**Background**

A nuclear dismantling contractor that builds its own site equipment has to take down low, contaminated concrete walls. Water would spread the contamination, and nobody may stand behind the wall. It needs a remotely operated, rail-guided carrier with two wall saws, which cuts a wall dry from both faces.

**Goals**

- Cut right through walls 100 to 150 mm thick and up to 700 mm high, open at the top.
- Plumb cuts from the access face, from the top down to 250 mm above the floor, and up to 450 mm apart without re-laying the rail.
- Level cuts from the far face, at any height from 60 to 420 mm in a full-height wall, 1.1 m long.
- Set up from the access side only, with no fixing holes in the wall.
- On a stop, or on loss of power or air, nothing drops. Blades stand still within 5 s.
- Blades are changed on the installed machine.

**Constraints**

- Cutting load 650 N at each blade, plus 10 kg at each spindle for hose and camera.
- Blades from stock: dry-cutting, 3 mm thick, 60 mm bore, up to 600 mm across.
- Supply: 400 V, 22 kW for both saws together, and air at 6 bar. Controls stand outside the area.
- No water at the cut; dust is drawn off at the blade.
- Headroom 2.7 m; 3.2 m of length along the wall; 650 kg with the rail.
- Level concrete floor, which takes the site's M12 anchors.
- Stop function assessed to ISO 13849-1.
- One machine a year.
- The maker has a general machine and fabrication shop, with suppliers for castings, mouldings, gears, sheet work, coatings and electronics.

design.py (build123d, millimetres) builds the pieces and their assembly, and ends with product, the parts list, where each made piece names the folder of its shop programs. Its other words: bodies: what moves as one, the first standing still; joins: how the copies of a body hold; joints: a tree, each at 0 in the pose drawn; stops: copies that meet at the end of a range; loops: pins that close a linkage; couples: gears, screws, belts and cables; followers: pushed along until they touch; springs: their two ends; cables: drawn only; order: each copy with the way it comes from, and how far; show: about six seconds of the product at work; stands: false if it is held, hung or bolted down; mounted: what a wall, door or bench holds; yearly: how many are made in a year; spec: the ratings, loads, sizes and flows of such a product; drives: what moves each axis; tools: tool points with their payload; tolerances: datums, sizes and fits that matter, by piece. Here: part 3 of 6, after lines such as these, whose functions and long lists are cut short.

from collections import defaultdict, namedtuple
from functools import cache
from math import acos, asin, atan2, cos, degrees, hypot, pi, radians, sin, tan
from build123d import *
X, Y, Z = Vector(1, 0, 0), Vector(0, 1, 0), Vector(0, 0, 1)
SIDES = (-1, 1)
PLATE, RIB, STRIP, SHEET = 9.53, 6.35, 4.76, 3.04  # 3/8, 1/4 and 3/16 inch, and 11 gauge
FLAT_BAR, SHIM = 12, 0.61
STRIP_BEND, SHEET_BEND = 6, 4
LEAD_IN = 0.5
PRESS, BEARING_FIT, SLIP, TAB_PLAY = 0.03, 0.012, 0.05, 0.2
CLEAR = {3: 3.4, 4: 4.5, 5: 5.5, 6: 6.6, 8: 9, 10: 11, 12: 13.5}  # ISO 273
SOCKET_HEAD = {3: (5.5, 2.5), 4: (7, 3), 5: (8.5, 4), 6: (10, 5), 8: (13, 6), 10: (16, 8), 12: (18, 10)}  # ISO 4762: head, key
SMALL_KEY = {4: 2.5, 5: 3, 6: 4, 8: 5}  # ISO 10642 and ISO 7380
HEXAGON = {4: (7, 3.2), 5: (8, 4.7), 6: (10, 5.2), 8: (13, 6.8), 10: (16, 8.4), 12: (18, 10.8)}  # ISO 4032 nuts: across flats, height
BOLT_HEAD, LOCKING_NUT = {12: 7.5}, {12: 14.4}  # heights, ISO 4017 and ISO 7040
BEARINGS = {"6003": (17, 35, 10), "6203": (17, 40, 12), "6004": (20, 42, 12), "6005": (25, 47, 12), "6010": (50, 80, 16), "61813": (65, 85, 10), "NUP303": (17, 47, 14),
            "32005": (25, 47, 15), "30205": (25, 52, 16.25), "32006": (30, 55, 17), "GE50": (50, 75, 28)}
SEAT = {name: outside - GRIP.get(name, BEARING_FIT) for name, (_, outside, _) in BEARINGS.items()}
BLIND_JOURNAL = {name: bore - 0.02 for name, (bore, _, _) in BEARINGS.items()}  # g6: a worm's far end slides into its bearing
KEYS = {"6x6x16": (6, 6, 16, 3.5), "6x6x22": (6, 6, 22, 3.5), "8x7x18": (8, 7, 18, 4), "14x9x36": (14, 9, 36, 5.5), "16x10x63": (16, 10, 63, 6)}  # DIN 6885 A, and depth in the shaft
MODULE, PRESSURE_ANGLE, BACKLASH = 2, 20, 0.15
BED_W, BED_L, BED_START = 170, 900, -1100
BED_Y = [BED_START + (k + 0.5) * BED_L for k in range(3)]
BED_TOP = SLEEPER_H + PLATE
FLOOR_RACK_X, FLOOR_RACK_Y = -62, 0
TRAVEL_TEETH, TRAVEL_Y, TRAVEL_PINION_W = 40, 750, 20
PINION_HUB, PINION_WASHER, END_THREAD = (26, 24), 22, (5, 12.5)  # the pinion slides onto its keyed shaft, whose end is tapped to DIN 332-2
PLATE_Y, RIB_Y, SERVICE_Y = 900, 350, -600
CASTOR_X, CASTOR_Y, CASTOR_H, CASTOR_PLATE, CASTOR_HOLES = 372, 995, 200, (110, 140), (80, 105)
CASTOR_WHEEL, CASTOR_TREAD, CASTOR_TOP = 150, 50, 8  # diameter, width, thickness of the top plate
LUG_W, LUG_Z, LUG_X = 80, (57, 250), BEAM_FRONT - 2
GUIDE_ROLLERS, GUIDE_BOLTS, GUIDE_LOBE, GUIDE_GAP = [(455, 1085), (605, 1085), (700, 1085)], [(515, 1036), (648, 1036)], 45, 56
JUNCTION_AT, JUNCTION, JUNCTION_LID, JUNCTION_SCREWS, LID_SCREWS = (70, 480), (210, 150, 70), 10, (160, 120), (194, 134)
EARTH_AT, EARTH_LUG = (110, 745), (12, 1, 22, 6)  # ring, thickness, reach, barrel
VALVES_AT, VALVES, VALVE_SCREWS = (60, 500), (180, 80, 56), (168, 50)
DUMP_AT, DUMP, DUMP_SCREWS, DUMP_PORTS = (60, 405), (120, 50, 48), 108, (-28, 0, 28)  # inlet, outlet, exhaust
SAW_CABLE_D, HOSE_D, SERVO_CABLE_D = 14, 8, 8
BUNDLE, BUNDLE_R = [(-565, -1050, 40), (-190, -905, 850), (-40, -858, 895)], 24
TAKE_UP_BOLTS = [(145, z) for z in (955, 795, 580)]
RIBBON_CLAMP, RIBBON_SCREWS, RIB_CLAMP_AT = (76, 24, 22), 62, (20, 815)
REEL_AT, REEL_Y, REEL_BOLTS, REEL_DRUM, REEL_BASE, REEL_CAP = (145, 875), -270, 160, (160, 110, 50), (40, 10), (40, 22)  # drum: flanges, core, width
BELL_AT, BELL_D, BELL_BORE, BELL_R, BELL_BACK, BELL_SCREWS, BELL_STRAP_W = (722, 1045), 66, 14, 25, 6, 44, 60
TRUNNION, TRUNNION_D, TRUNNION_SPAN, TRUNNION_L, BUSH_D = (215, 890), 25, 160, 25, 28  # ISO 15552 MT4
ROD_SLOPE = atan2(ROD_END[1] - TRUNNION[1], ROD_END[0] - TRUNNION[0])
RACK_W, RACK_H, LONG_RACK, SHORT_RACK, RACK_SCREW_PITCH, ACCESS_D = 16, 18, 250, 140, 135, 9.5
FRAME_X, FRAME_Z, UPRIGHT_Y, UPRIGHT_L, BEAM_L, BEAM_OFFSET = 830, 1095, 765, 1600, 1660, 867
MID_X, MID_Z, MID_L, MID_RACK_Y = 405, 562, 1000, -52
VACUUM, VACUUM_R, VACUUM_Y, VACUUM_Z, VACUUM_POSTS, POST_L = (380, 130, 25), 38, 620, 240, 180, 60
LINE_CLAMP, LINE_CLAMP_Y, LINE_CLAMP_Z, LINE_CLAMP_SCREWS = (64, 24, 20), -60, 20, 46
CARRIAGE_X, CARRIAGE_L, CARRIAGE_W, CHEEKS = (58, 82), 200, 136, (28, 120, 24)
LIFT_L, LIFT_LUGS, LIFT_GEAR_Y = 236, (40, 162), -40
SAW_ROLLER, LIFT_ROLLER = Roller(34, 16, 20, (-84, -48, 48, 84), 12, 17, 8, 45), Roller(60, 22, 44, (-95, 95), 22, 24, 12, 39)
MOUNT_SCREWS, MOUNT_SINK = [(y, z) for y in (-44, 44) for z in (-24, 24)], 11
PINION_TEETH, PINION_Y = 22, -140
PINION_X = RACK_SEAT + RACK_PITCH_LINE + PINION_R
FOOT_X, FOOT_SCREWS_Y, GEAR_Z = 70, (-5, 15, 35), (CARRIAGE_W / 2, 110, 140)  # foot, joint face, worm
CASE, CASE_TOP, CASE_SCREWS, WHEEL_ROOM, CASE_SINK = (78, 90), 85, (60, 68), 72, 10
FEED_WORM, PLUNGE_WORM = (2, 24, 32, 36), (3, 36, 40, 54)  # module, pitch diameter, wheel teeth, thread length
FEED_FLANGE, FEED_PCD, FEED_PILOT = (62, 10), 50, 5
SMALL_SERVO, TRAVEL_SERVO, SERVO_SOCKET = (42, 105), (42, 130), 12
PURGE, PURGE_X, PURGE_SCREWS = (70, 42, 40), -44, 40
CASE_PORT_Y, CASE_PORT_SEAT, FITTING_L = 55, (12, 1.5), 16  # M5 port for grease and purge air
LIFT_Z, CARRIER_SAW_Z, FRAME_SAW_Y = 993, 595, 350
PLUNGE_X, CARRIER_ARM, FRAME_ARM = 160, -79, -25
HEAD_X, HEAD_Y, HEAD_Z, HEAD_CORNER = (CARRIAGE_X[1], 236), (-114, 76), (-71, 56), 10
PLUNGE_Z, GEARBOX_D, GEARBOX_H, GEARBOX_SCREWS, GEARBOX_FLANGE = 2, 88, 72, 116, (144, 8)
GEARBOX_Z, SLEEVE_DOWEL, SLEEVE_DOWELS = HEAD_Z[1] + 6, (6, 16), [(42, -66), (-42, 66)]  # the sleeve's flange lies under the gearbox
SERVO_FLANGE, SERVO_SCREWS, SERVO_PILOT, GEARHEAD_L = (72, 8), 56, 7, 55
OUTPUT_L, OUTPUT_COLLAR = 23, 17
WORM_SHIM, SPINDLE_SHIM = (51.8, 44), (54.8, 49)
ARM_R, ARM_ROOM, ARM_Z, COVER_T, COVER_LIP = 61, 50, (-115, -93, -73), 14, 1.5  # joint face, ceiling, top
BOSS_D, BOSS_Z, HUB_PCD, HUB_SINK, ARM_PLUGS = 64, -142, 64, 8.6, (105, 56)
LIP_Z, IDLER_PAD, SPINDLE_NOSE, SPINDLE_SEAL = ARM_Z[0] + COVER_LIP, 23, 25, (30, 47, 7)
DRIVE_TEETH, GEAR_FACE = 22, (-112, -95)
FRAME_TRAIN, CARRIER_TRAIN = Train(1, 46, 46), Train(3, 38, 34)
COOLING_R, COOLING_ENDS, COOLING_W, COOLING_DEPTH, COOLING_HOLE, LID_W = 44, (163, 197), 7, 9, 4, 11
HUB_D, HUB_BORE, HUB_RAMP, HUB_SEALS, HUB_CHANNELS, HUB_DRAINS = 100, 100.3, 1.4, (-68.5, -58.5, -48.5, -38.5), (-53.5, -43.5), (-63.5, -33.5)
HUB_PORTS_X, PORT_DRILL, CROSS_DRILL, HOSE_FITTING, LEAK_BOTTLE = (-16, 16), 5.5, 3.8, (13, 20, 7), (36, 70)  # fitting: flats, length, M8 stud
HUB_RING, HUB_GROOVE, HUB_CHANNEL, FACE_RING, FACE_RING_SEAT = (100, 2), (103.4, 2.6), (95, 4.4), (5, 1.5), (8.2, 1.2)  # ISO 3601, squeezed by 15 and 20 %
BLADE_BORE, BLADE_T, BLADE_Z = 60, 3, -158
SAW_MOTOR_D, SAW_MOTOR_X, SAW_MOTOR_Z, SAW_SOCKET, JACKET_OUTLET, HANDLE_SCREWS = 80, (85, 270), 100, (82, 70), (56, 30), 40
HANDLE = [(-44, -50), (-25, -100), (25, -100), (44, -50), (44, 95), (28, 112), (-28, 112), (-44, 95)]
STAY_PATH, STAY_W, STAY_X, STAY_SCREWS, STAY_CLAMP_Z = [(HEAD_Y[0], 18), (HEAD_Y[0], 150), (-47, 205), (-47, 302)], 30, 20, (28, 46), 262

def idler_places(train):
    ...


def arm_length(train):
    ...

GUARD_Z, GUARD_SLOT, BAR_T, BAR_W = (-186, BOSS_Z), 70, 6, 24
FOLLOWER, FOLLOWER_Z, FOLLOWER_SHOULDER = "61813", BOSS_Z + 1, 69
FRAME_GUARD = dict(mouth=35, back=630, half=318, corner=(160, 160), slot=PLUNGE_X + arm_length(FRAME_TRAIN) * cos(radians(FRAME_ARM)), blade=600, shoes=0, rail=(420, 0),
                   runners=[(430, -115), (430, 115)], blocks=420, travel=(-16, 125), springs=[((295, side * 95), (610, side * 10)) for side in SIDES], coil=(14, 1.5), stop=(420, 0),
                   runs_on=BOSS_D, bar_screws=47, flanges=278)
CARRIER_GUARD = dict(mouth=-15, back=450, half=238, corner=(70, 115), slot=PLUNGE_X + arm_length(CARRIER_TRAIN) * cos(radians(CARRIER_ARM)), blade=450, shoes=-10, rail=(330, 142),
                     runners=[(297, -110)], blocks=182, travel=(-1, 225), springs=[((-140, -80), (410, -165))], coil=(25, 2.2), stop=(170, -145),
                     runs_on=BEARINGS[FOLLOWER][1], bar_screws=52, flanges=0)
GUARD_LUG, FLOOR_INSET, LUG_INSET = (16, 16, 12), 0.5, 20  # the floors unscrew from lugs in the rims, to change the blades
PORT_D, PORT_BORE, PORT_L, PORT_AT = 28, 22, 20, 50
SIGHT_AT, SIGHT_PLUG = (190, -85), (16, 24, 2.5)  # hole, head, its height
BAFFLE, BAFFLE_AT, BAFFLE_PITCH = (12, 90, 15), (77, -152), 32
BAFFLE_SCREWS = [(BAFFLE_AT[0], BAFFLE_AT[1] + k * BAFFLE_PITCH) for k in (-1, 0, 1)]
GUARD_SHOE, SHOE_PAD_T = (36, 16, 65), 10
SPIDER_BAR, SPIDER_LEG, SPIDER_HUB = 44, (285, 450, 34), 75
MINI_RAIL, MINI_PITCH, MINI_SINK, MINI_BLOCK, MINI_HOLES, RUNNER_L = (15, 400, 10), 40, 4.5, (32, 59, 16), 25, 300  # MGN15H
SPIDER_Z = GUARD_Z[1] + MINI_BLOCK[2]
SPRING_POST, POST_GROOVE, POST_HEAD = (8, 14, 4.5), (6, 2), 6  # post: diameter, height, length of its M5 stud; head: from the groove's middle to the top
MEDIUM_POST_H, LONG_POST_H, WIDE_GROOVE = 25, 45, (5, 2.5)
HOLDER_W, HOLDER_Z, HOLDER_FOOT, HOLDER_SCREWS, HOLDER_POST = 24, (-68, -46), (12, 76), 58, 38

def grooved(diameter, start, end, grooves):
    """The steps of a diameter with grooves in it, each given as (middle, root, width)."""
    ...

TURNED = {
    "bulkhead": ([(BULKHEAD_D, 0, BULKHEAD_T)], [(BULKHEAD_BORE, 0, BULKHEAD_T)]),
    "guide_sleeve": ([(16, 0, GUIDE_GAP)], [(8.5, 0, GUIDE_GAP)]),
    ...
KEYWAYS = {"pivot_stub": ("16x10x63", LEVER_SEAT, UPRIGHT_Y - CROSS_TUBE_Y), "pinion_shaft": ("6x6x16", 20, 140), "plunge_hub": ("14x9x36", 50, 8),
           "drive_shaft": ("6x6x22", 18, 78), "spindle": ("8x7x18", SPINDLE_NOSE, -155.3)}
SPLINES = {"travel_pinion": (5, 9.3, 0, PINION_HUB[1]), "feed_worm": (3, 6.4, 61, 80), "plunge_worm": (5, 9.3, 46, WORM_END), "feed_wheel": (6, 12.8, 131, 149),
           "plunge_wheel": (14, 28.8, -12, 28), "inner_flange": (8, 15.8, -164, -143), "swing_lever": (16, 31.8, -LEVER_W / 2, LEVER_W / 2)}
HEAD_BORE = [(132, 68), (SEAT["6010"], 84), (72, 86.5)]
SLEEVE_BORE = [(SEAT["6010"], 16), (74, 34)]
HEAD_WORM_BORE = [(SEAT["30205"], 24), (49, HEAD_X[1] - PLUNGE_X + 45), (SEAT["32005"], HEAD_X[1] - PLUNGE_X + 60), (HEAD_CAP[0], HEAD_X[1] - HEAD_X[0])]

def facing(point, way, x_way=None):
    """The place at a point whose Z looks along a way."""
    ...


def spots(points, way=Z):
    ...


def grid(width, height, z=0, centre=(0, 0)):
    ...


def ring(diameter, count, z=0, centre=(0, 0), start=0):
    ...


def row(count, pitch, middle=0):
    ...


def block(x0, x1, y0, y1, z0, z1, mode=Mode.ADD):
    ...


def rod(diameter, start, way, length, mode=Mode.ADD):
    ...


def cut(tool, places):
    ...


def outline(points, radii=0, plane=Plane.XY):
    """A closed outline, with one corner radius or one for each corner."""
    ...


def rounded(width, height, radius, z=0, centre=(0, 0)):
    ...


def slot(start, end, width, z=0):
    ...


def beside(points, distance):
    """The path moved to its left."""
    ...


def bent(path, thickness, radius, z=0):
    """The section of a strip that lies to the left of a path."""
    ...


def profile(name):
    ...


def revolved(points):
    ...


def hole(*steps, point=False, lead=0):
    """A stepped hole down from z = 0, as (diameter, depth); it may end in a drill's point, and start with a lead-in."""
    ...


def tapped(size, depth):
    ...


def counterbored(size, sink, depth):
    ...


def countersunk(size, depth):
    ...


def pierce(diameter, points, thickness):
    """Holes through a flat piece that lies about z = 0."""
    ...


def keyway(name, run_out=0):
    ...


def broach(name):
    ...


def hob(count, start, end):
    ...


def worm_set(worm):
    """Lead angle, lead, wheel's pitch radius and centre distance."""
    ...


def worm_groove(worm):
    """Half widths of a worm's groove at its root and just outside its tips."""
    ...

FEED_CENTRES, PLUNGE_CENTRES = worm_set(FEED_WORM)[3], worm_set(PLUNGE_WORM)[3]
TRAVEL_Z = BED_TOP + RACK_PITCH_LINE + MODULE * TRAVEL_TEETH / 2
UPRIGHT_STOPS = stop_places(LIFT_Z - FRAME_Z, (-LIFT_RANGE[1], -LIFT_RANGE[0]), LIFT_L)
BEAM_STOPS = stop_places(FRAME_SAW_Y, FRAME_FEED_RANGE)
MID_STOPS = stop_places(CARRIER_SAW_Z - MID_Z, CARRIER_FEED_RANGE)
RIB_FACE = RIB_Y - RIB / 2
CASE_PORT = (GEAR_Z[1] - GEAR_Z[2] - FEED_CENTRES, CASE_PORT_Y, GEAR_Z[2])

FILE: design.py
def worm(name, sizes):
    """One right-hand start; its groove crosses +X at z = 0, and runs on through the far collar, which is screwed in past the wheel."""
    lead, (root, tip) = worm_set(sizes)[1], worm_groove(sizes)
    first, last = int(TURNED[name][0][1][1] / lead) - 2, int(sizes[3] / 2 / lead) + 2
    with BuildPart() as part:
        revolve(profile(name), Axis.Z)
        with BuildLine() as path:
            Helix(lead, lead, sizes[1] / 2)
        groove = sweep(outline([(root[0], -root[1]), (tip[0], -tip[1]), tip, root], plane=Plane.XZ), path.wire(), is_frenet=True, mode=Mode.PRIVATE)
        for turn in range(first, last):
            cut(groove, [Pos(0, 0, turn * lead)])
        broach(name)
    return part.part


def worm_gap(sizes, z):
    """The space that a worm on +X rolls out of its wheel, at a height above the wheel's middle."""
    (module, diameter, _, _), (_, lead, radius, centres) = sizes, worm_set(sizes)
    pitch_r, slope, rise = diameter / 2, tan(radians(PRESSURE_ANGLE)), lead / (2 * pi)
    tip, low = ((pitch_r + 1.2 * module) ** 2 - z ** 2) ** 0.5, pitch_r - 1.25 * module

    def rolled(u, side, touching=True):
        r = hypot(u, z)
        along = rise * atan2(z, u) + side * (lead / 4 + BACKLASH / 2 - (r - pitch_r) * slope)
        reached = (u - pitch_r) / (rise * z / r ** 2 + side * slope * u / r) * touching
        return Vector(centres - u, reached).rotate(Axis.Z, degrees((along - reached) / radius))

    flanks = [[rolled(u, side) for u in (tip, (tip + low) / 2, low)] for side in SIDES]
    with BuildSketch() as sketch:
        with BuildLine():
            for flank in flanks:
                ThreePointArc(*flank)
            Polyline(flanks[0][0], *[rolled(tip, side, False) for side in SIDES], flanks[1][0])
            Polyline(flanks[0][2], *[flank[2] + X * module for flank in flanks], flanks[1][2])
        make_face()
    return Pos(0, 0, z) * sketch.sketch


def worm_wheel(name, sizes):
    """Its throat wraps the worm, so that the teeth bear along lines."""
    (module, diameter, count, _), centres = sizes, worm_set(sizes)[3]
    _, start, end = max(TURNED[name][0])
    with BuildPart() as part:
        revolve(profile(name), Axis.Z)
        with Locations((0, 0, (start + end) / 2)):
            Torus(centres, diameter / 2 - module, mode=Mode.SUBTRACT)
        gap = loft([worm_gap(sizes, z) for z in row(5, (end - start + 1) / 4)], mode=Mode.PRIVATE)
        cut(gap, [Pos(0, 0, (start + end) / 2) * Rot(0, 0, 360 * (k + 0.5) / count) for k in range(count)])
        broach(name)
    return part.part


def make_feed_worm():
    return worm("feed_worm", FEED_WORM)


def make_feed_wheel():
    return worm_wheel("feed_wheel", FEED_WORM)


def make_feed_gearhead():
    diameter, thickness = FEED_FLANGE
    with BuildPart() as part:
        rod(SEAT["6203"] - SLIP, (0, 0, -FEED_PILOT), Z, FEED_PILOT)
        rod(diameter, (0, 0, 0), Z, thickness)
        rod(40, (0, 0, thickness), Z, 48)
        extrude(rounded(42, 42, 5, thickness + 48), 12)
        cut(hole((CLEAR[4], thickness)), spots(ring(FEED_PCD, 4, thickness)))
        cut(hole((34, 1), (12.06, 24)), spots([(0, 0, -FEED_PILOT)], -Z))
    return part.part


def servo_shaft(diameter, collar, pilot, length, key):
    """A gearhead's keyed output; z = 0 is the flange's face."""
    with BuildPart() as part:
        rod(collar, (0, 0, 0.5 - pilot), Z, 23)
        rod(diameter, (0, 0, -pilot - length), Z, length + 1)
        block(0, key[1] - 0.2, -key[0] / 2, key[0] / 2, 3 - pilot - length, -2 - pilot)
    return part.part


def make_feed_output():
    return servo_shaft(10, 12, FEED_PILOT, 20, SPLINES["feed_worm"])


def make_servo_output():
    return servo_shaft(14, OUTPUT_COLLAR, SERVO_PILOT, OUTPUT_L, SPLINES["plunge_worm"])


def make_travel_output():
    with BuildPart() as part:
        add(make_servo_output())
        cut(hole(END_THREAD), spots([(0, 0, -SERVO_PILOT - OUTPUT_L)], -Z))
    return part.part


def make_servo_gearhead():
    width, thickness = SERVO_FLANGE
    with BuildPart() as part:
        rod(SEAT["30205"] - SLIP, (0, 0, -SERVO_PILOT), Z, SERVO_PILOT)
        extrude(rounded(width, width, 6), thickness)
        rod(60, (0, 0, thickness), Z, GEARHEAD_L - thickness)
        cut(hole((CLEAR[5], thickness)), spots(grid(SERVO_SCREWS, SERVO_SCREWS, thickness)))
        cut(hole((WORM_SHIM[1], 3), (OUTPUT_COLLAR + 0.06, 24)), spots([(0, 0, -SERVO_PILOT)], -Z))
    return part.part


def servo_motor(width, length):
    """Stator, brake and encoder cap, with the keyed socket on its end."""
    with BuildPart() as part:
        extrude(rounded(width, width, 5), 10)
        extrude(rounded(width - 1, width - 1, 9, 10), length - 40)
        extrude(rounded(width, width, 5, length - 30), 8)
        rod(width - 3, (0, 0, length - 22), Z, 22)
        rod(16, (0, 0, length), Z, SERVO_SOCKET)
    return part.part


def make_small_servo():
    return servo_motor(*SMALL_SERVO)


def make_travel_servo():
    return servo_motor(*TRAVEL_SERVO)


def make_purge_fitting():
    with BuildPart() as part:
        rod(5, (0, 0, 0), -Z, 5)
        extrude(hexagon(10), 6)
        rod(10, (0, 0, 6), Z, FITTING_L - 6)
        cut(hole((6, 12), (2.5, FITTING_L + 5)), spots([(0, 0, FITTING_L)]))
    return part.part


def make_coolant_fitting():
    flats, length, stud = HOSE_FITTING
    with BuildPart() as part:
        rod(8, (0, 0, 0), -Z, stud)
        extrude(hexagon(flats), 8)
        rod(flats, (0, 0, 8), Z, length - 8)
        cut(hole((HOSE_D, 15), (PORT_DRILL, length + stud)), spots([(0, 0, length)]))
    return part.part


def make_leak_bottle():
    (diameter, length), (flats, _, stud) = LEAK_BOTTLE, HOSE_FITTING
    with BuildPart() as part:
        rod(8, (0, 0, 0), -Z, stud)
        extrude(hexagon(flats), 8)
        rod(diameter, (0, 0, 8), Z, length - 8)
        cut(hole((diameter - 4, length - 12)), spots([(0, 0, length - 2)]))
        cut(hole((PORT_DRILL, stud + 10)), spots([(0, 0, -stud)], -Z))
        cut(hole((HOSE_D, 4)), spots([(diameter / 2, 0, length / 2)], X))
    return part.part


def make_case_plug():
    with BuildPart() as part:
        rod(5, (0, 0, 0), -Z, 5)
        rod(8, (0, 0, 0), Z, CASE_PORT_SEAT[1])
        extrude(hexagon(2.5, -1), 3, mode=Mode.SUBTRACT)
    return part.part


def make_end_cap(diameter, width):
    return revolved([(0, 0), (diameter / 2, 0), (diameter / 2, width), (diameter / 2 - 1.5, width), (diameter / 2 - 1.5, 1.5), (0, 1.5)])


def make_purge_strap():
    first, last, middle = FOOT_SCREWS_Y[0], FOOT_SCREWS_Y[1], FOOT_SCREWS_Y[1]
    tip = PURGE_X - PURGE[0] / 2
    points = [(CARRIAGE_X[1], first - 12), (CARRIAGE_X[1], last + 12), (tip, middle + 12), (tip, middle - 12), (45, middle - 12), (CARRIAGE_X[0], first - 12)]
    with BuildPart() as part:
        extrude(outline(points, 4), SHEET / 2, both=True)
        pierce(CLEAR[8], [(FOOT_X, first), (FOOT_X, last)], SHEET)
        pierce(CLEAR[4], [(x, middle) for x in row(2, PURGE_SCREWS, PURGE_X)], SHEET)
    return part.part


def make_purge_regulator():
    length, width, height = PURGE
    with BuildPart() as part:
        extrude(rounded(length - 14, width, 5), height)
        rod(32, (-length / 2 - 6, 0, height / 2), X, 14)
        cut(hole((4, 10)), spots([(x, 0, 0) for x in row(2, PURGE_SCREWS)], -Z))
    return part.part


# ======== Saw head; its pieces stand about the plunge axis
HOLDER_MID = sum(HOLDER_Z) / 2
HEAD_PORTS = [(x, HEAD_Y[1], z) for x, z in zip(HUB_PORTS_X, HUB_CHANNELS)]
DRAIN_PORTS = [(0, HEAD_Y[0], z) for z in HUB_DRAINS]
COOLING_PORTS = [Rot(0, 0, angle) * Pos(COOLING_R, 0, ARM_Z[2]) for angle in COOLING_ENDS]


def make_saw_head():
    (back, front), (near, far), (low, high) = [x - PLUNGE_X for x in HEAD_X], HEAD_Y, HEAD_Z
    mouth = facing((front, -PLUNGE_CENTRES, PLUNGE_Z), X, Y)
    with BuildPart() as part:
        block(back, front, near, far, low, high)
        chamfer(part.edges().filter_by(Axis.Z).group_by(Axis.Y)[-1], HEAD_CORNER)
        cut(hole(*HEAD_BORE, lead=LEAD_IN), spots([(0, 0, high)]))
        cut(hole((HUB_BORE, high - low - HEAD_BORE[-1][1])), spots([(0, 0, low)], -Z))
        cut(hole(HUB_GROOVE), spots([(0, 0, z + HUB_GROOVE[1] / 2) for z in HUB_SEALS]))
        for ports, side, wall in ((HEAD_PORTS, Y, far), (DRAIN_PORTS, -Y, -near)):
            cut(tapped(8, HOSE_FITTING[2] + 2), spots(ports, side))
            cut(hole((PORT_DRILL, wall - COOLING_R)), spots(ports, side))
        cut(hole((SLEEVE_DOWEL[0], SLEEVE_DOWEL[1] - GEARBOX_Z + high + 2), point=True), spots([(*point, high) for point in SLEEVE_DOWELS]))
        cut(hole(*HEAD_WORM_BORE, lead=LEAD_IN), [mouth])
        cut(tapped(5, 10), [mouth * Pos(point) for point in grid(SERVO_SCREWS, SERVO_SCREWS)])
        cut(tapped(8, 19), spots(grid(GEARBOX_SCREWS, GEARBOX_SCREWS, high)))
        cut(tapped(8, 14), spots([(back, y, z) for y, z in MOUNT_SCREWS], -X))
        cut(tapped(6, 13), spots([(STAY_X, near, z) for z in STAY_SCREWS], -Y))
        cut(tapped(6, 15), spots([(front, y, HOLDER_MID) for y in row(2, HOLDER_SCREWS)], X))
    return part.part


def make_plunge_worm():
    return worm("plunge_worm", PLUNGE_WORM)


def make_plunge_wheel():
    return worm_wheel("plunge_wheel", PLUNGE_WORM)


def make_plunge_hub():
    with BuildPart() as part:
        revolve(profile("plunge_hub"), Axis.Z)
        keyway("plunge_hub")
        cut(tapped(8, 11), spots(ring(HUB_PCD, 6, ARM_Z[2], start=30), -Z))
        for port, z in zip(COOLING_PORTS, HUB_CHANNELS):
            cut(hole(FACE_RING_SEAT, (COOLING_HOLE, z - ARM_Z[2] + 2), point=True), [port * Rot(180, 0, 0)])
            cut(hole((CROSS_DRILL, HUB_CHANNEL[0] / 2 - COOLING_R + 0.5)), [port * facing((HUB_CHANNEL[0] / 2 - COOLING_R + 0.5, 0, z - ARM_Z[2]), X)])
    return part.part


def make_lock_nut():
    with BuildPart() as part:
        add(revolved([(25, 0), (29.5, 0), (35, 3), (35, 11), (25, 11)]))
        with PolarLocations(35, 4):
            Box(5, 6, 30, mode=Mode.SUBTRACT)
    return part.part


def make_bearing_sleeve():
    (width, _), top, low = GEARBOX_FLANGE, HEAD_Z[1], GEARBOX_Z - SLEEVE_BORE[-1][1]
    with BuildPart() as part:
        rod(HEAD_BORE[0][0] - SLIP, (0, 0, low), Z, top - low)
        chamfer(part.edges().sort_by(Axis.Z)[0], LEAD_IN)
        extrude(rounded(width, width, 14, top), GEARBOX_Z - top)
        cut(hole(*SLEEVE_BORE, lead=LEAD_IN), spots([(0, 0, low)], -Z))
        cut(hole((CLEAR[8], GEARBOX_Z - top)), spots(grid(GEARBOX_SCREWS, GEARBOX_SCREWS, GEARBOX_Z)))
        cut(hole((SLEEVE_DOWEL[0], GEARBOX_Z - top)), spots([(*point, GEARBOX_Z) for point in SLEEVE_DOWELS]))
    return part.part


def make_shim(outside, inside):
    """Its gauge, 0.3 to 0.9, is chosen to set the end play of a pair of taper roller bearings."""
    with BuildPart() as part:
        rod(outside, (0, 0, 0), Z, SHIM)
        rod(inside, (0, 0, 0), Z, SHIM, Mode.SUBTRACT)
    return part.part


def make_worm_shim():
    return make_shim(*WORM_SHIM)


def make_spindle_shim():
    return make_shim(*SPINDLE_SHIM)


def cover_screws(train):
    length, radius, count = arm_length(train), (ARM_R + ARM_ROOM) / 2, train.idlers + 2
    return [(x, side * radius) for x in row(count, length / (count - 1), length / 2) for side in SIDES] + [(-radius, 0), (length + radius, 0)]


ARM_PORTS = [(ARM_PLUGS[0], y, ARM_Z[2]) for y in row(2, ARM_PLUGS[1])]


def racetrack(train, width, z):
    """A band round the hub and the spindle."""
    ends = (0, 0), (arm_length(train), 0)
    with BuildSketch(Plane.XY.offset(z)) as sketch:
        add(slot(*ends, 2 * COOLING_R + width))
        add(slot(*ends, 2 * COOLING_R - width), mode=Mode.SUBTRACT)
    return sketch.sketch


def saw_arm(train):
    """Two plugged ports in its top fill and vent the gear room."""
    (joint, ceiling, top), length, ends = ARM_Z, arm_length(train), [tuple(port.position)[:2] for port in COOLING_PORTS]
    with BuildPart() as part:
        extrude(slot((0, 0), (length, 0), 2 * ARM_R, joint), top - joint)
        extrude(slot((0, 0), (length, 0), 2 * ARM_ROOM, joint), ceiling - joint, mode=Mode.SUBTRACT)
        extrude(racetrack(train, LID_W + TAB_PLAY, top), -SHEET, mode=Mode.SUBTRACT)
        with BuildSketch(Plane.XY.offset(top)):
            add(racetrack(train, COOLING_W, 0))
            add(outline([(0, 0), *[(2 * x, 2 * y) for x, y in ends]]), mode=Mode.SUBTRACT)
            with Locations(*ends):
                Circle(COOLING_W / 2)
        extrude(amount=-COOLING_DEPTH, mode=Mode.SUBTRACT)
        cut(hole((SEAT["6004"], 12), (36, top - ceiling), lead=LEAD_IN), spots([(0, 0, ceiling)], -Z))
        cut(hole((12, top - ceiling), lead=LEAD_IN), spots([(x, 0, ceiling) for x in idler_places(train)], -Z))
        cut(hole((SEAT["32005"], 15), (41, 18), lead=LEAD_IN), spots([(length, 0, ceiling)], -Z))
        cut(counterbored(8, HUB_SINK, top - ceiling), spots(ring(HUB_PCD, 6, ceiling, start=30), -Z))
        cut(hole(CASE_PORT_SEAT, (5, top - ceiling)), spots(ARM_PORTS))
        cut(tapped(5, 13.5), spots([(*point, joint) for point in cover_screws(train)], -Z))
    return part.part


def make_saw_arm():
    return saw_arm(FRAME_TRAIN)


def make_carrier_arm():
    return saw_arm(CARRIER_TRAIN)


def cooling_lid(train):
    with BuildPart() as part:
        extrude(racetrack(train, LID_W, 0), SHEET / 2, both=True)
        pierce(COOLING_HOLE, [tuple(port.position) for port in COOLING_PORTS], SHEET)
    return part.part


def make_cooling_lid():
    return cooling_lid(FRAME_TRAIN)


def make_carrier_cooling_lid():
    return cooling_lid(CARRIER_TRAIN)

def arm_cover(train, boss):
    """It holds the drive shaft's second bearing, with 0.3 of end float, and the idlers' inner rings on pads."""
    joint, length, seat = ARM_Z[0], arm_length(train), BEARINGS["32006"][2] + SHIM
    pads = [(x, 0, GEAR_FACE[0]) for x in idler_places(train)]
    with BuildPart() as part:
        extrude(slot((0, 0), (length, 0), 2 * ARM_R, joint - COVER_T), COVER_T)
        extrude(slot((0, 0), (length, 0), 2 * ARM_ROOM - 0.1, joint), COVER_LIP)
        for diameter, z in boss:
            rod(diameter, (length, 0, z), Z, joint - z)
        for pad_top in pads:
            rod(IDLER_PAD, pad_top, -Z, GEAR_FACE[0] - LIP_Z)
        cut(hole((SEAT["32006"], seat), (SPINDLE_SHIM[1], seat + 3), (SPINDLE_SEAL[1], LIP_Z - BOSS_Z), lead=LEAD_IN), spots([(length, 0, LIP_Z)]))
        cut(hole(SPINDLE_SEAL[1:], lead=LEAD_IN), spots([(length, 0, BOSS_Z)], -Z))
        cut(hole((SEAT["6004"], 12.3), (34, 13), lead=LEAD_IN), spots([(0, 0, LIP_Z)]))
        cut(hole((17 + SLIP, 8), lead=LEAD_IN), spots(pads))
        cut(countersunk(5, COVER_T), spots([(*point, joint - COVER_T) for point in cover_screws(train)], -Z))
    return part.part


def make_arm_cover():
    return arm_cover(FRAME_TRAIN, [(BOSS_D, BOSS_Z)])


def make_carrier_arm_cover():
    return arm_cover(CARRIER_TRAIN, [(BLIND_JOURNAL[FOLLOWER], BOSS_Z), (FOLLOWER_SHOULDER, FOLLOWER_Z + BEARINGS[FOLLOWER][2])])


def make_drive_shaft():
    with BuildPart() as part:
        revolve(profile("drive_shaft"), Axis.Z)
        hob(DRIVE_TEETH, *GEAR_FACE)
        keyway("drive_shaft")
    return part.part


def idler(name, train):
    with BuildPart() as part:
        revolve(profile(name), Axis.Z)
        hob(train.idler, *GEAR_FACE)
    return part.part


def make_idler():
    return idler("idler", FRAME_TRAIN)


def make_carrier_idler():
    return idler("carrier_idler", CARRIER_TRAIN)


def make_idler_pin():
    with BuildPart() as part:
        revolve(profile("idler_pin"), Axis.Z)
    return part.part


SPINDLE_END, SPINDLE_THREAD = TURNED["spindle"][0][0][1], 19


def spindle(name, train):
    """The seal runs on its ground journal, so the gear room stays shut when the blade is changed."""
    with BuildPart() as part:
        revolve(profile(name), Axis.Z)
        hob(train.spindle, *GEAR_FACE)
        keyway("spindle", run_out=10)
        cut(tapped(12, SPINDLE_THREAD), spots([(0, 0, SPINDLE_END)], -Z))
    return part.part


def make_spindle():
    return spindle("spindle", FRAME_TRAIN)


def make_carrier_spindle():
    return spindle("carrier_spindle", CARRIER_TRAIN)


def make_inner_flange():
    with BuildPart() as part:
        revolve(profile("inner_flange"), Axis.Z)
        broach("inner_flange")
    return part.part


def make_outer_flange():
    with BuildPart() as part:
        revolve(profile("outer_flange"), Axis.Z)
    return part.part


def make_shaft_seal():
    lip, rim, width = SPINDLE_SEAL[0] / 2, SPINDLE_SEAL[1] / 2, SPINDLE_SEAL[2]
    return revolved([(lip, 5), (lip + 2, 3), (lip + 2, 0), (rim, 0), (rim, width), (rim - 1.5, width), (rim - 1.5, 1.5), (lip + 3, 1.5), (lip + 3, 6.5), (lip, 6.5)])


def blade(diameter):
    with BuildPart() as part:
        with BuildSketch():
            Circle(diameter / 2)
            Circle(BLADE_BORE / 2, mode=Mode.SUBTRACT)
            with PolarLocations(diameter / 2, diameter * 6 // 100):
                SlotOverall(36, 6, mode=Mode.SUBTRACT)
        extrude(amount=-BLADE_T)
    return part.part


def make_frame_blade():
    return blade(FRAME_GUARD["blade"])


def make_carrier_blade():
    return blade(CARRIER_GUARD["blade"])


def make_saw_gearbox():
    (width, thickness), base = GEARBOX_FLANGE, GEARBOX_Z
    with BuildPart() as part:
        rod(74 - SLIP, (0, 0, base - 3), Z, 3)
        extrude(rounded(width, width, 14, base), thickness)
        rod(GEARBOX_D, (0, 0, base + thickness), Z, GEARBOX_H)
        fillet(part.edges().sort_by(Axis.Z)[-1], 10)
        rod(70, (0, 0, SAW_MOTOR_Z), X, SAW_MOTOR_X[0] - 10)
        rod(SAW_MOTOR_D + 4, (SAW_MOTOR_X[0] - 10, 0, SAW_MOTOR_Z), X, 10)
        cut(hole((CLEAR[8], thickness)), spots(grid(GEARBOX_SCREWS, GEARBOX_SCREWS, base + thickness)))
        cut(hole((32.06, 41)), spots([(0, 0, base - 3)], -Z))
    return part.part


def make_gearbox_sleeve():
    with BuildPart() as part:
        rod(32, (0, 0, GEARBOX_Z - 2), Z, 39.5)
        rod(18, (0, 0, GEARBOX_Z - 2), Z, 39.5, Mode.SUBTRACT)
        block(0, 11.8, -3, 3, GEARBOX_Z - 2, GEARBOX_Z + 40, Mode.SUBTRACT)
    return part.part


SAW_MOTOR_L = SAW_MOTOR_X[1] - SAW_MOTOR_X[0]


def make_saw_motor():
    """It lies along Z; its terminal housing and keyed socket stand on +Y."""
    radius, end = SAW_MOTOR_D / 2, SAW_MOTOR_L
    with BuildPart() as part:
        add(revolved([(0, 0), (radius + 3, 0), (radius + 3, 22), (radius - 1, 24), (radius - 1, end - 32), (radius + 1, end - 30), (radius + 1, end), (0, end)]))
        block(-18, 18, 0, 98, end - 30, end - 2)
        rod(28, (0, SAW_SOCKET[0], end - SAW_SOCKET[1]), Z, SAW_SOCKET[1] - 28)
        block(-14, 14, 0, radius + 6, 55, 105)
        cut(hole((5, 12)), spots(grid(HANDLE_SCREWS, HANDLE_SCREWS, end)))
    return part.part


def make_motor_handle():
    with BuildPart() as part:
        extrude(outline(HANDLE, 10), RIB / 2, both=True)
        extrude(slot((-10, -70), (10, -70), 22), RIB, both=True, mode=Mode.SUBTRACT)
        pierce(CLEAR[5], grid(HANDLE_SCREWS, HANDLE_SCREWS), RIB)
    return part.part


def make_cable_stay():
    (foot, _), (top, _) = STAY_PATH[0], STAY_PATH[-1]
    with BuildPart() as part:
        extrude(bent(STAY_PATH, STRIP, STRIP_BEND), STAY_W / 2, both=True)
        cut(hole((CLEAR[6], STRIP)), spots([(foot, z, 0) for z in STAY_SCREWS], X))
        cut(hole((CLEAR[5], STRIP)), spots([(top, z, 0) for z in row(2, RIBBON_SCREWS, STAY_CLAMP_Z)], X))
    return part.part


# ======== Blade guards; y = 0 is the middle of the slot in which the spindle runs
def guard_path(guard):
    back, half, (along, across) = guard["back"], guard["half"], guard["corner"]
    side = [(guard["mouth"], -half), (back - along, -half), (back, across - half)]
    return side + [(x, -y) for x, y in reversed(side)]


def bar_screws(guard):
    first = guard["mouth"] + 14
    half = [(x, guard["bar_screws"]) for x in (first, (first + guard["slot"]) / 2, guard["slot"])] + [(first, guard["flanges"] - 15)] * bool(guard["flanges"])
    return [(x, side * y) for side in SIDES for x, y in half]


def floor_screws(guard):
    """Three lugs stand along each side of the rim, and two on its back."""
    mouth, back, half, (along, across), inset = guard["mouth"], guard["back"], guard["half"], guard["corner"], SHEET + GUARD_LUG[0] / 2
    points = [(x, half - inset) for x in (mouth + LUG_INSET, (mouth + guard["slot"]) / 2, back - along - LUG_INSET)] + [(back - inset, half - across - LUG_INSET)]
    return [(x, side * y) for side in SIDES for x, y in points]


def mini_screws(length):
    return row(round(length / MINI_PITCH), MINI_PITCH)


def guard_posts(guard):
    """The springs' anchors, and the two stops that the spider's post meets."""
    x, y = guard["stop"]
    return [anchor for _, anchor in guard["springs"]] + [(x + end + side * SPRING_POST[0], y) for side, end in zip(SIDES, guard["travel"])]


def spider_posts(guard):
    return [anchor for anchor, _ in guard["springs"]] + [guard["stop"]]


def hook_reach(guard):
    root, _ = WIDE_GROOVE if guard is CARRIER_GUARD else POST_GROOVE
    return (root + guard["coil"][1]) / 2


def spring_ends(guard):
    """The hooks lie in the grooves, on the far side of their posts."""
    over = (SPIDER_Z + STRIP + MEDIUM_POST_H - POST_HEAD, GUARD_Z[1] + LONG_POST_H - POST_HEAD)
    heights = over if guard is CARRIER_GUARD else (SPIDER_Z - MINI_BLOCK[2] / 2,) * 2
    pairs = [[Vector(*anchor, z) for anchor, z in zip(spring, heights)] for spring in guard["springs"]]
    return [(a + (a - b).normalized() * hook_reach(guard), b + (b - a).normalized() * hook_reach(guard)) for a, b in pairs]


def spring_length(guard):
    start, end = spring_ends(guard)[0]
    return (end - start).length


def port_places(guard):
    """The dust ports stand on the two slanted sides of the rim."""
    (a, b), height = guard_path(guard)[1:3], (GUARD_Z[0] + SHEET + GUARD_Z[1] - STRIP) / 2
    way = (Vector(b) - Vector(a)).normalized()
    point = Vector(a) + way * PORT_AT
    return [facing((point.X, -side * point.Y, height), (way.Y, side * way.X, 0)) for side in SIDES]


def guard_face(guard, inset=0):
    return outline(beside(guard_path(guard), inset), [2] + [SHEET_BEND + SHEET - inset] * 4 + [2])


def guard_top(guard):
    with BuildPart() as part:
        extrude(guard_face(guard), STRIP / 2, both=True)
        extrude(slot((guard["mouth"], 0), (guard["slot"], 0), GUARD_SLOT), STRIP, both=True, mode=Mode.SUBTRACT)
        pierce(4, bar_screws(guard), STRIP)
        pierce(3, [(x + along, y) for x, y in guard["runners"] for along in mini_screws(RUNNER_L)], STRIP)
        pierce(5, guard_posts(guard), STRIP)
    return part.part


def guard_floor(guard):
    with BuildPart() as part:
        extrude(guard_face(guard, FLOOR_INSET), SHEET / 2, both=True)
        cut(countersunk(4, SHEET), spots([(*point, -SHEET / 2) for point in floor_screws(guard)], -Z))
    return part.part


def make_guard_lug():
    with BuildPart() as part:
        Box(*GUARD_LUG)
        pierce(4, [(0, 0)], GUARD_LUG[2])
    return part.part


GUARD_RIM_Z = (GUARD_Z[0] + SHEET, GUARD_Z[1] - STRIP)


def guard_rim(guard):
    with BuildPart() as part:
        extrude(bent(guard_path(guard), SHEET, SHEET_BEND, GUARD_RIM_Z[0]), GUARD_RIM_Z[1] - GUARD_RIM_Z[0], dir=Z)
        cut(hole((PORT_BORE, SHEET)), port_places(guard))
    return part.part


def slot_bar(guard):
    """The spindle's boss or its roller runs in it, and pushes the guard back by the end of its slot."""
    mouth, outer, end, tip = guard["mouth"], GUARD_SLOT / 2 + BAR_W, guard["slot"] + guard["runs_on"] / 2 + 15, guard["flanges"]
    side = [(end, outer), (mouth + 28, outer), (mouth + 28, tip), (mouth, tip)] if tip else [(end, outer), (mouth, outer)]
    with BuildPart() as part:
        extrude(outline(side + [(x, -y) for x, y in reversed(side)], [30] + [4] * (2 * len(side) - 2) + [30]), BAR_T / 2, both=True)
        extrude(slot((mouth, 0), (guard["slot"] - 0.1, 0), guard["runs_on"] + 0.3), BAR_T, both=True, mode=Mode.SUBTRACT)
        pierce(CLEAR[4], bar_screws(guard), BAR_T)
    return part.part


def holder(guard):
    start, post, (low, high) = HEAD_X[1], guard["rail"][0], HOLDER_Z
    seat, half = SPIDER_Z + STRIP + MINI_BLOCK[2], HOLDER_POST / 2
    side = [(start, HOLDER_FOOT[1] / 2), (start + HOLDER_FOOT[0], HOLDER_FOOT[1] / 2), (start + HOLDER_FOOT[0], HOLDER_W / 2), (post - half - 30, HOLDER_W / 2), (post - half, half), (post + half, half)]
    with BuildPart() as part:
        extrude(outline(side + [(x, -y) for x, y in reversed(side)], [0, 2, 9, 20, 0, 0, 0, 0, 20, 9, 2, 0], Plane.XY.offset(low)), high - low, dir=Z)
        block(post - half, post + half, -half, half, seat, low)
        cut(counterbored(3, high - seat - 16, high - seat), spots(grid(MINI_HOLES, MINI_HOLES, high, (post, 0))))
        cut(hole((CLEAR[6], HOLDER_FOOT[0])), spots([(start, y, HOLDER_MID) for y in row(2, HOLDER_SCREWS)], -X))
    return part.part


def make_frame_guard_top():
    with BuildPart() as part:
        add(guard_top(FRAME_GUARD))
        pierce(SIGHT_PLUG[0], [SIGHT_AT], STRIP)
    return part.part


def make_sight_plug():
    neck, head, height = SIGHT_PLUG
    return revolved([(0, -STRIP), (neck / 2, -STRIP), (neck / 2, 0), (head / 2, 0), (head / 2, height / 2), (neck / 2, height), (0, height)])


def make_frame_guard_floor():
    return guard_floor(FRAME_GUARD)


def make_frame_guard_rim():
    return guard_rim(FRAME_GUARD)


def make_frame_slot_bar():
    return slot_bar(FRAME_GUARD)


def make_frame_holder():
    return holder(FRAME_GUARD)


def make_carrier_guard_top():
    return guard_top(CARRIER_GUARD)


def make_carrier_guard_floor():
    with BuildPart() as part:
        add(guard_floor(CARRIER_GUARD))
        pierce(CLEAR[5], BAFFLE_SCREWS, SHEET)
    return part.part


def make_dust_baffle():
    """It stands beside the blade at the lower end of the mouth, and turns the dust toward the port."""
    with BuildPart() as part:
        Box(*BAFFLE)
        pierce(5, [(0, y) for y in row(3, BAFFLE_PITCH)], BAFFLE[2])
    return part.part


def make_carrier_guard_rim():
    return guard_rim(CARRIER_GUARD)


def make_carrier_slot_bar():
    return slot_bar(CARRIER_GUARD)


def make_carrier_holder():
    return holder(CARRIER_GUARD)


def spider(guard, shape):
    rail, middle = guard["rail"]
    with BuildPart() as part:
        with BuildSketch():
            add(rounded(SPIDER_BAR, MINI_RAIL[1], 6, centre=guard["rail"]))
            add(shape)
        extrude(amount=STRIP / 2, both=True)
        pierce(3, [(rail, middle + y) for y in mini_screws(MINI_RAIL[1])], STRIP)
        pierce(CLEAR[3], [point for _, y in guard["runners"] for point in grid(MINI_HOLES, MINI_HOLES, 0, (guard["blocks"], y))], STRIP)
        pierce(5, spider_posts(guard), STRIP)
    return part.part


def make_guard_spider():
    (rail, _), (start, end, width) = FRAME_GUARD["rail"], SPIDER_LEG
    with BuildSketch() as legs:
        for side, (_, y), (anchor, _) in zip(SIDES, FRAME_GUARD["runners"], FRAME_GUARD["springs"]):
            add(rounded(end - start, width, 5, centre=((start + end) / 2, y)))
            add(slot((rail - 10, side * 35), (rail - SPIDER_HUB, y - side * 4), 18))
            with Locations(anchor):
                Circle(SPRING_POST[0])
    return spider(FRAME_GUARD, legs.sketch)


def make_carrier_spider():
    """Its foot passes outside the end of the arm."""
    (rail, _), (stop_x, stop_y), ((anchor, _),) = CARRIER_GUARD["rail"], CARRIER_GUARD["stop"], CARRIER_GUARD["springs"]
    left, right, edge, heel, toe = rail - SPIDER_BAR / 2, rail + SPIDER_BAR / 2, -ARM_R - 9, stop_y - 10, anchor[0] - 10
    points = [(left, 0), (left, edge), (toe, edge), (toe, anchor[1] - 12), (stop_x - 60, anchor[1] - 30), (stop_x - 20, heel), (stop_x + 40, heel), (right, edge - 30), (right, 0)]
    return spider(CARRIER_GUARD, outline(points, [0, 20, 6, 6, 20, 8, 8, 20, 0]))


def make_spring_post(height=SPRING_POST[1], groove=POST_GROOVE):
    (diameter, _, stud), (root, width) = SPRING_POST, groove
    with BuildPart() as part:
        for step, start, end in [(5, -stud, 0), *grooved(diameter, 0, height, [(height - POST_HEAD, root, width)])]:
            rod(step, (0, 0, start), Z, end - start)
    return part.part


def guard_spring(guard):
    length, (diameter, wire) = spring_length(guard), guard["coil"]
    with BuildPart() as part:
        rod(diameter, (0, 0, 0), Z, length)
        rod(diameter - 2 * wire, (0, 0, 0), Z, length, Mode.SUBTRACT)
        for z in (hook_reach(guard), length - hook_reach(guard)):
            rod(SPRING_POST[0], (0, -diameter, z), Y, 2 * diameter, Mode.SUBTRACT)
    return part.part


def make_frame_spring():
    return guard_spring(FRAME_GUARD)


def make_carrier_spring():
    return guard_spring(CARRIER_GUARD)


def make_dust_port():
    with BuildPart() as part:
        rod(PORT_D, (0, 0, 0), Z, PORT_L)
        rod(PORT_BORE, (0, 0, 0), Z, PORT_L, Mode.SUBTRACT)
    return part.part


def make_guard_shoe():
    with BuildPart() as part:
        Box(*GUARD_SHOE, align=(Align.MIN, Align.CENTER, Align.MIN))
    return part.part


def make_shoe_pad():
    with BuildPart() as part:
        extrude(rounded(GUARD_SHOE[2], GUARD_SHOE[1], 2), SHOE_PAD_T / 2, both=True)
    return part.part


def make_mini_rail(length):
    width, _, height = MINI_RAIL
    with BuildPart() as part:
        Box(width, length, height, align=(Align.CENTER, Align.CENTER, Align.MIN))
        for side in SIDES:
            rod(3, (side * width / 2, -length / 2, 7), Y, length, Mode.SUBTRACT)
        cut(hole((6, MINI_SINK), (3.5, height)), spots([(0, y, height) for y in mini_screws(length)]))
    return part.part


def make_mini_block():
    (width, length, height), half = MINI_BLOCK, MINI_RAIL[0] / 2 + 0.04
    with BuildPart() as part:
        block(-width / 2, width / 2, -length / 2, length / 2, 4, height)
        block(-half, half, -length / 2, length / 2, 0, MINI_RAIL[2] + 0.04, Mode.SUBTRACT)
        for side in SIDES:
            rod(2.92, (side * MINI_RAIL[0] / 2, -length / 2, 7), Y, length)
        cut(hole((3, 5.5)), spots(grid(MINI_HOLES, MINI_HOLES, height)))
    return part.part


# ======== Standard parts
def hexagon(flats, z=0):
    with BuildSketch(Plane.XY.offset(z)) as sketch:
        RegularPolygon(flats / 2, 6, major_radius=False)
    return sketch.sketch


def shank(size, length):
    tip = min(0.12 * size, 0.6)
    return [(0, -length), (size / 2 - tip, -length), (size / 2, tip - length)]


@cache
def make_cap_screw(size, length):
    head, key = SOCKET_HEAD[size]
    with BuildPart() as part:
        add(revolved(shank(size, length) + [(size / 2, 0), (head / 2, 0), (head / 2, 0.9 * size), (0.45 * head, size), (0, size)]))
        extrude(hexagon(key, 0.45 * size), size, mode=Mode.SUBTRACT)
    return part.part


@cache
def make_sunk_screw(size, length):
    with BuildPart() as part:
        add(revolved(shank(size, length) + [(size / 2, -0.62 * size), (1.12 * size, 0), (0, 0)]))
        extrude(hexagon(SMALL_KEY[size], -0.4 * size), size, mode=Mode.SUBTRACT)
    return part.part


@cache
def make_button_screw(size, length):
    with BuildPart() as part:
        add(revolved(shank(size, length) + [(size / 2, 0), (0.95 * size, 0), (0.95 * size, 0.08 * size), (0.75 * size, 0.35 * size), (0.4 * size, 0.55 * size), (0, 0.55 * size)]))
        extrude(hexagon(SMALL_KEY[size], 0.22 * size), size, mode=Mode.SUBTRACT)
    return part.part


def make_set_screw(size, length):
    with BuildPart() as part:
        add(revolved(shank(size, length) + [(size / 2, 0), (0, 0)]))
        extrude(hexagon(size / 2, -0.6 * size), size, mode=Mode.SUBTRACT)
    return part.part


@cache
def make_bolt(size, length):
    with BuildPart() as part:
        add(revolved(shank(size, length) + [(size / 2, 0), (0, 0)]))
        extrude(hexagon(HEXAGON[size][0]), BOLT_HEAD[size])
    return part.part


@cache
def make_nut(size):
    with BuildPart() as part:
        extrude(hexagon(HEXAGON[size][0]), HEXAGON[size][1])
        rod(size, (0, 0, 0), Z, HEXAGON[size][1], Mode.SUBTRACT)
    return part.part


def make_locking_nut(size):
    with BuildPart() as part:
        add(make_nut(size))
        add(revolved([(size / 2, HEXAGON[size][1]), (0.75 * size, HEXAGON[size][1]), (0.64 * size, LOCKING_NUT[size]), (size / 2, LOCKING_NUT[size])]))
    return part.part


def make_dowel(diameter, length):
    edge = 0.1 * diameter
    return revolved([(0, 0), (diameter / 2 - edge, 0), (diameter / 2, edge), (diameter / 2, length - edge), (diameter / 2 - edge, length), (0, length)])


def make_key(name):
    width, height, length, _ = KEYS[name]
    with BuildPart() as part:
        extrude(slot(((width - length) / 2, 0), ((length - width) / 2, 0), width), height)
    return part.part


@cache
def make_ring(number, outer):
    """The inner or the outer ring of a rolling bearing."""
    bore, outside, width = BEARINGS[number]
    split = bore + 0.32 * (outside - bore)
    race, seat, edge = (split / 2 + 0.05, outside / 2, -LEAD_IN) if outer else (split / 2, bore / 2, LEAD_IN)
    return revolved([(race, 0), (seat + edge, 0), (seat, LEAD_IN), (seat, width - LEAD_IN), (seat + edge, width), (race, width)])


# ======== Where each copy stands, on which body, and in which unit
Copy = namedtuple("Copy", "name body unit location")
COPIES = defaultdict(list)


def place(piece, body, *locations, unit=None):
    for location in locations:
        COPIES[piece].append(Copy(f"{piece}-{len(COPIES[piece]) + 1}", body, unit, location))


def place_bearing(name, housing, shaft, *locations, unit=None):
    place(name + " inner ring", shaft, *locations, unit=unit)
    place(name + " outer ring", housing, *locations, unit=unit)


def across(y, at=(0, 0)):
    """The place of a piece that stands across the rail, with its X and Y on the machine's X and Z."""
    return facing((at[0], y, at[1]), -Y, X)


def on(frame, points, way=Z):
    return [frame * spot for spot in spots(points, way)]


def key_place(shaft):
    key, diameter, middle = KEYWAYS[shaft]
    return facing((diameter / 2 - KEYS[key][3], 0, middle), X, Z)


def way(frame, vector):
    return (frame * Pos(vector)).position - frame.position


HAND = {-1: "near", 1: "far"}
JOINT_Y = [BED_START + k * BED_L for k in (1, 2)]
FLOOR_RACK = facing((FLOOR_RACK_X, BED_Y[2] + FLOOR_RACK_Y, BED_TOP), -X, Z)
TRAVEL_DRIVE = facing((LUG_X + PLATE, TRAVEL_Y, TRAVEL_Z), X, Y)
BOX = across(SERVICE_Y - RIB / 2, JUNCTION_AT)
EARTH_FACE = across(SERVICE_Y - RIB / 2, EARTH_AT)
VALVE_FACE = facing((VALVES_AT[0], SERVICE_Y + RIB / 2, VALVES_AT[1]), Y, -X)
DUMP_FACE = facing((DUMP_AT[0], SERVICE_Y + RIB / 2, DUMP_AT[1]), Y, -X)
GUIDE_Y = RIB_FACE - STRIP
CABLE_ROLLERS = GUIDE_ROLLERS + TAKE_UP_BOLTS[:1]
RIB_CLAMP = across(RIB_FACE, RIB_CLAMP_AT)
REEL = facing((REEL_AT[0], -RIB_FACE, REEL_AT[1]), Y, X)
BELL = facing((BELL_AT[0], REEL_Y, BELL_AT[1]), X, Y)
CYLINDERS = {side: facing((TRUNNION[0], side * UPRIGHT_Y, TRUNNION[1]), (cos(ROD_SLOPE), 0, sin(ROD_SLOPE)), (sin(ROD_SLOPE), 0, -cos(ROD_SLOPE))) for side in SIDES}
CASTORS = {side: Pos(CASTOR_X, side * CASTOR_Y) for side in SIDES}
CASTOR_AXLE = facing((0, 0, CASTOR_WHEEL / 2), X)
VACUUM_FACES = {side: facing((FRAME_X - POST_L, side * VACUUM_Y, VACUUM_Z), -X, -Y) for side in SIDES}
LINE_CLAMP_AT = facing((FRAME_X, LINE_CLAMP_Y, FRAME_Z - BEAM_OFFSET + LINE_CLAMP_Z), -X, -Y)
BUNDLE_WAYS = [Vector(b) - Vector(a) for a, b in zip(BUNDLE, BUNDLE[1:])]
BUNDLE_LEGS = [facing(start, heading, BUNDLE_WAYS[0].cross(BUNDLE_WAYS[1]).cross(heading)) for start, heading in zip(BUNDLE, BUNDLE_WAYS)]
# Tracks: piece, body, place, rack, middle of the rack, stops
Track = namedtuple("Track", "piece body frame rack middle stops")
TRACKS = {"near lift": Track("Upright", "frame", facing((FRAME_X, -UPRIGHT_Y, FRAME_Z), Y, -X), LONG_RACK, 0, UPRIGHT_STOPS),
          "far lift": Track("Upright", "frame", facing((FRAME_X, UPRIGHT_Y, FRAME_Z), Y, -X), LONG_RACK, 0, UPRIGHT_STOPS),
          "carrier saw": Track("Carrier track", "carrier", facing((MID_X, 0, MID_Z), Y, -X), SHORT_RACK, MID_RACK_Y, MID_STOPS),
          "frame saw": Track("Cross beam", "frame", Pos(FRAME_X, 0, FRAME_Z - BEAM_OFFSET), LONG_RACK, 0, BEAM_STOPS),
          "top beam": Track("Cross beam", "frame", Pos(FRAME_X, 0, FRAME_Z + BEAM_OFFSET), LONG_RACK, 0, [])}
RACK_NAME = {LONG_RACK: "Long rack", SHORT_RACK: "Short rack"}
# Carriages: piece, its rollers and their pieces, place of its feed gear, body, place along the track, the slide that it works and the way in which that moves it
Carriage = namedtuple("Carriage", "piece roller names gear_y body along joint sense")
FOR_SAW, FOR_LIFT = ("Carriage", SAW_ROLLER, ("Roller bush", "Vee roller", "Roller screw"), 0), ("Lift carriage", LIFT_ROLLER, ("Lift stud", "Lift roller", "Lift nut"), LIFT_GEAR_Y)
CARRIAGES = {"near lift": Carriage(*FOR_LIFT, "swing", LIFT_Z - FRAME_Z, "lift", -1), "far lift": Carriage(*FOR_LIFT, "swing", LIFT_Z - FRAME_Z, "lift", -1),
             "carrier saw": Carriage(*FOR_SAW, "carrier saw", CARRIER_SAW_Z - MID_Z, "carrier saw feed", 1), "frame saw": Carriage(*FOR_SAW, "frame saw", FRAME_SAW_Y, "frame saw feed", 1)}
LIFTS = {-1: "near lift", 1: "far lift"}
AT = {unit: TRACKS[unit].frame * Pos(0, each.along, 0) for unit, each in CARRIAGES.items()}
FOOT_AT = {unit: AT[unit] * Pos(0, each.gear_y, 0) for unit, each in CARRIAGES.items()}
GEAR_AT = {unit: FOOT_AT[unit] * Pos(PINION_X, PINION_Y, 0) for unit in CARRIAGES}
FEED_WORM_AT = {unit: GEAR_AT[unit] * facing((-FEED_CENTRES, 0, GEAR_Z[2]), Y, X) for unit in CARRIAGES}
FEED_MOTOR_AT = {unit: FEED_WORM_AT[unit] * Pos(0, 0, CASE_TOP + 70) for unit in CARRIAGES}
PURGE_AT = {unit: FOOT_AT[unit] * Pos(PURGE_X, FOOT_SCREWS_Y[1], GEAR_Z[1] + SHEET) for unit in LIFTS.values()}
PORT_AT_CASE = {unit: GEAR_AT[unit] * facing(CASE_PORT, -X, Y) * Pos(0, 0, -CASE_PORT_SEAT[1]) for unit in CARRIAGES}
# Saws: guard, the name of its pieces, gear train, the pieces of the arm, the arm's angle from fully back, and the arm's range
Saw = namedtuple("Saw", "guard name train spider arm lid cover idler spindle angle range")
SAWS = {"carrier saw": Saw(CARRIER_GUARD, "Carrier", CARRIER_TRAIN, "Carrier spider", "Carrier arm", "Carrier cooling lid", "Carrier arm cover", "Carrier idler", "Carrier spindle", CARRIER_ARM, (-180 - CARRIER_ARM, 0)),
        "frame saw": Saw(FRAME_GUARD, "Frame", FRAME_TRAIN, "Guard spider", "Saw arm", "Cooling lid", "Arm cover", "Idler", "Spindle", FRAME_ARM, (-360 - FRAME_ARM, -FRAME_ARM))}
HEAD_AT = {unit: AT[unit] * Pos(PLUNGE_X, 0, 0) for unit in SAWS}
ARM_AT = {unit: HEAD_AT[unit] * Rot(0, 0, saw.angle) for unit, saw in SAWS.items()}
SPINDLE_AT = {unit: ARM_AT[unit] * Pos(arm_length(saw.train), 0) for unit, saw in SAWS.items()}
GUARD_AT = {unit: AT[unit] * Pos(0, arm_length(saw.train) * sin(radians(saw.angle)), 0) for unit, saw in SAWS.items()}
PLUNGE_WORM_AT = {unit: HEAD_AT[unit] * facing((0, -PLUNGE_CENTRES, PLUNGE_Z), X, Y) for unit in SAWS}
PLUNGE_MOTOR_AT = {unit: PLUNGE_WORM_AT[unit] * Pos(0, 0, HEAD_X[1] - PLUNGE_X + GEARHEAD_L) for unit in SAWS}
SAW_MOTOR_AT = {unit: HEAD_AT[unit] * facing((SAW_MOTOR_X[0], 0, SAW_MOTOR_Z), X, Y) for unit in SAWS}
STAY_AT = HEAD_AT["frame saw"] * facing((STAY_X, 0, 0), X, Y)
SAW_CLAMP = STAY_AT * facing((STAY_PATH[-1][0], STAY_CLAMP_Z, 0), X, Y)
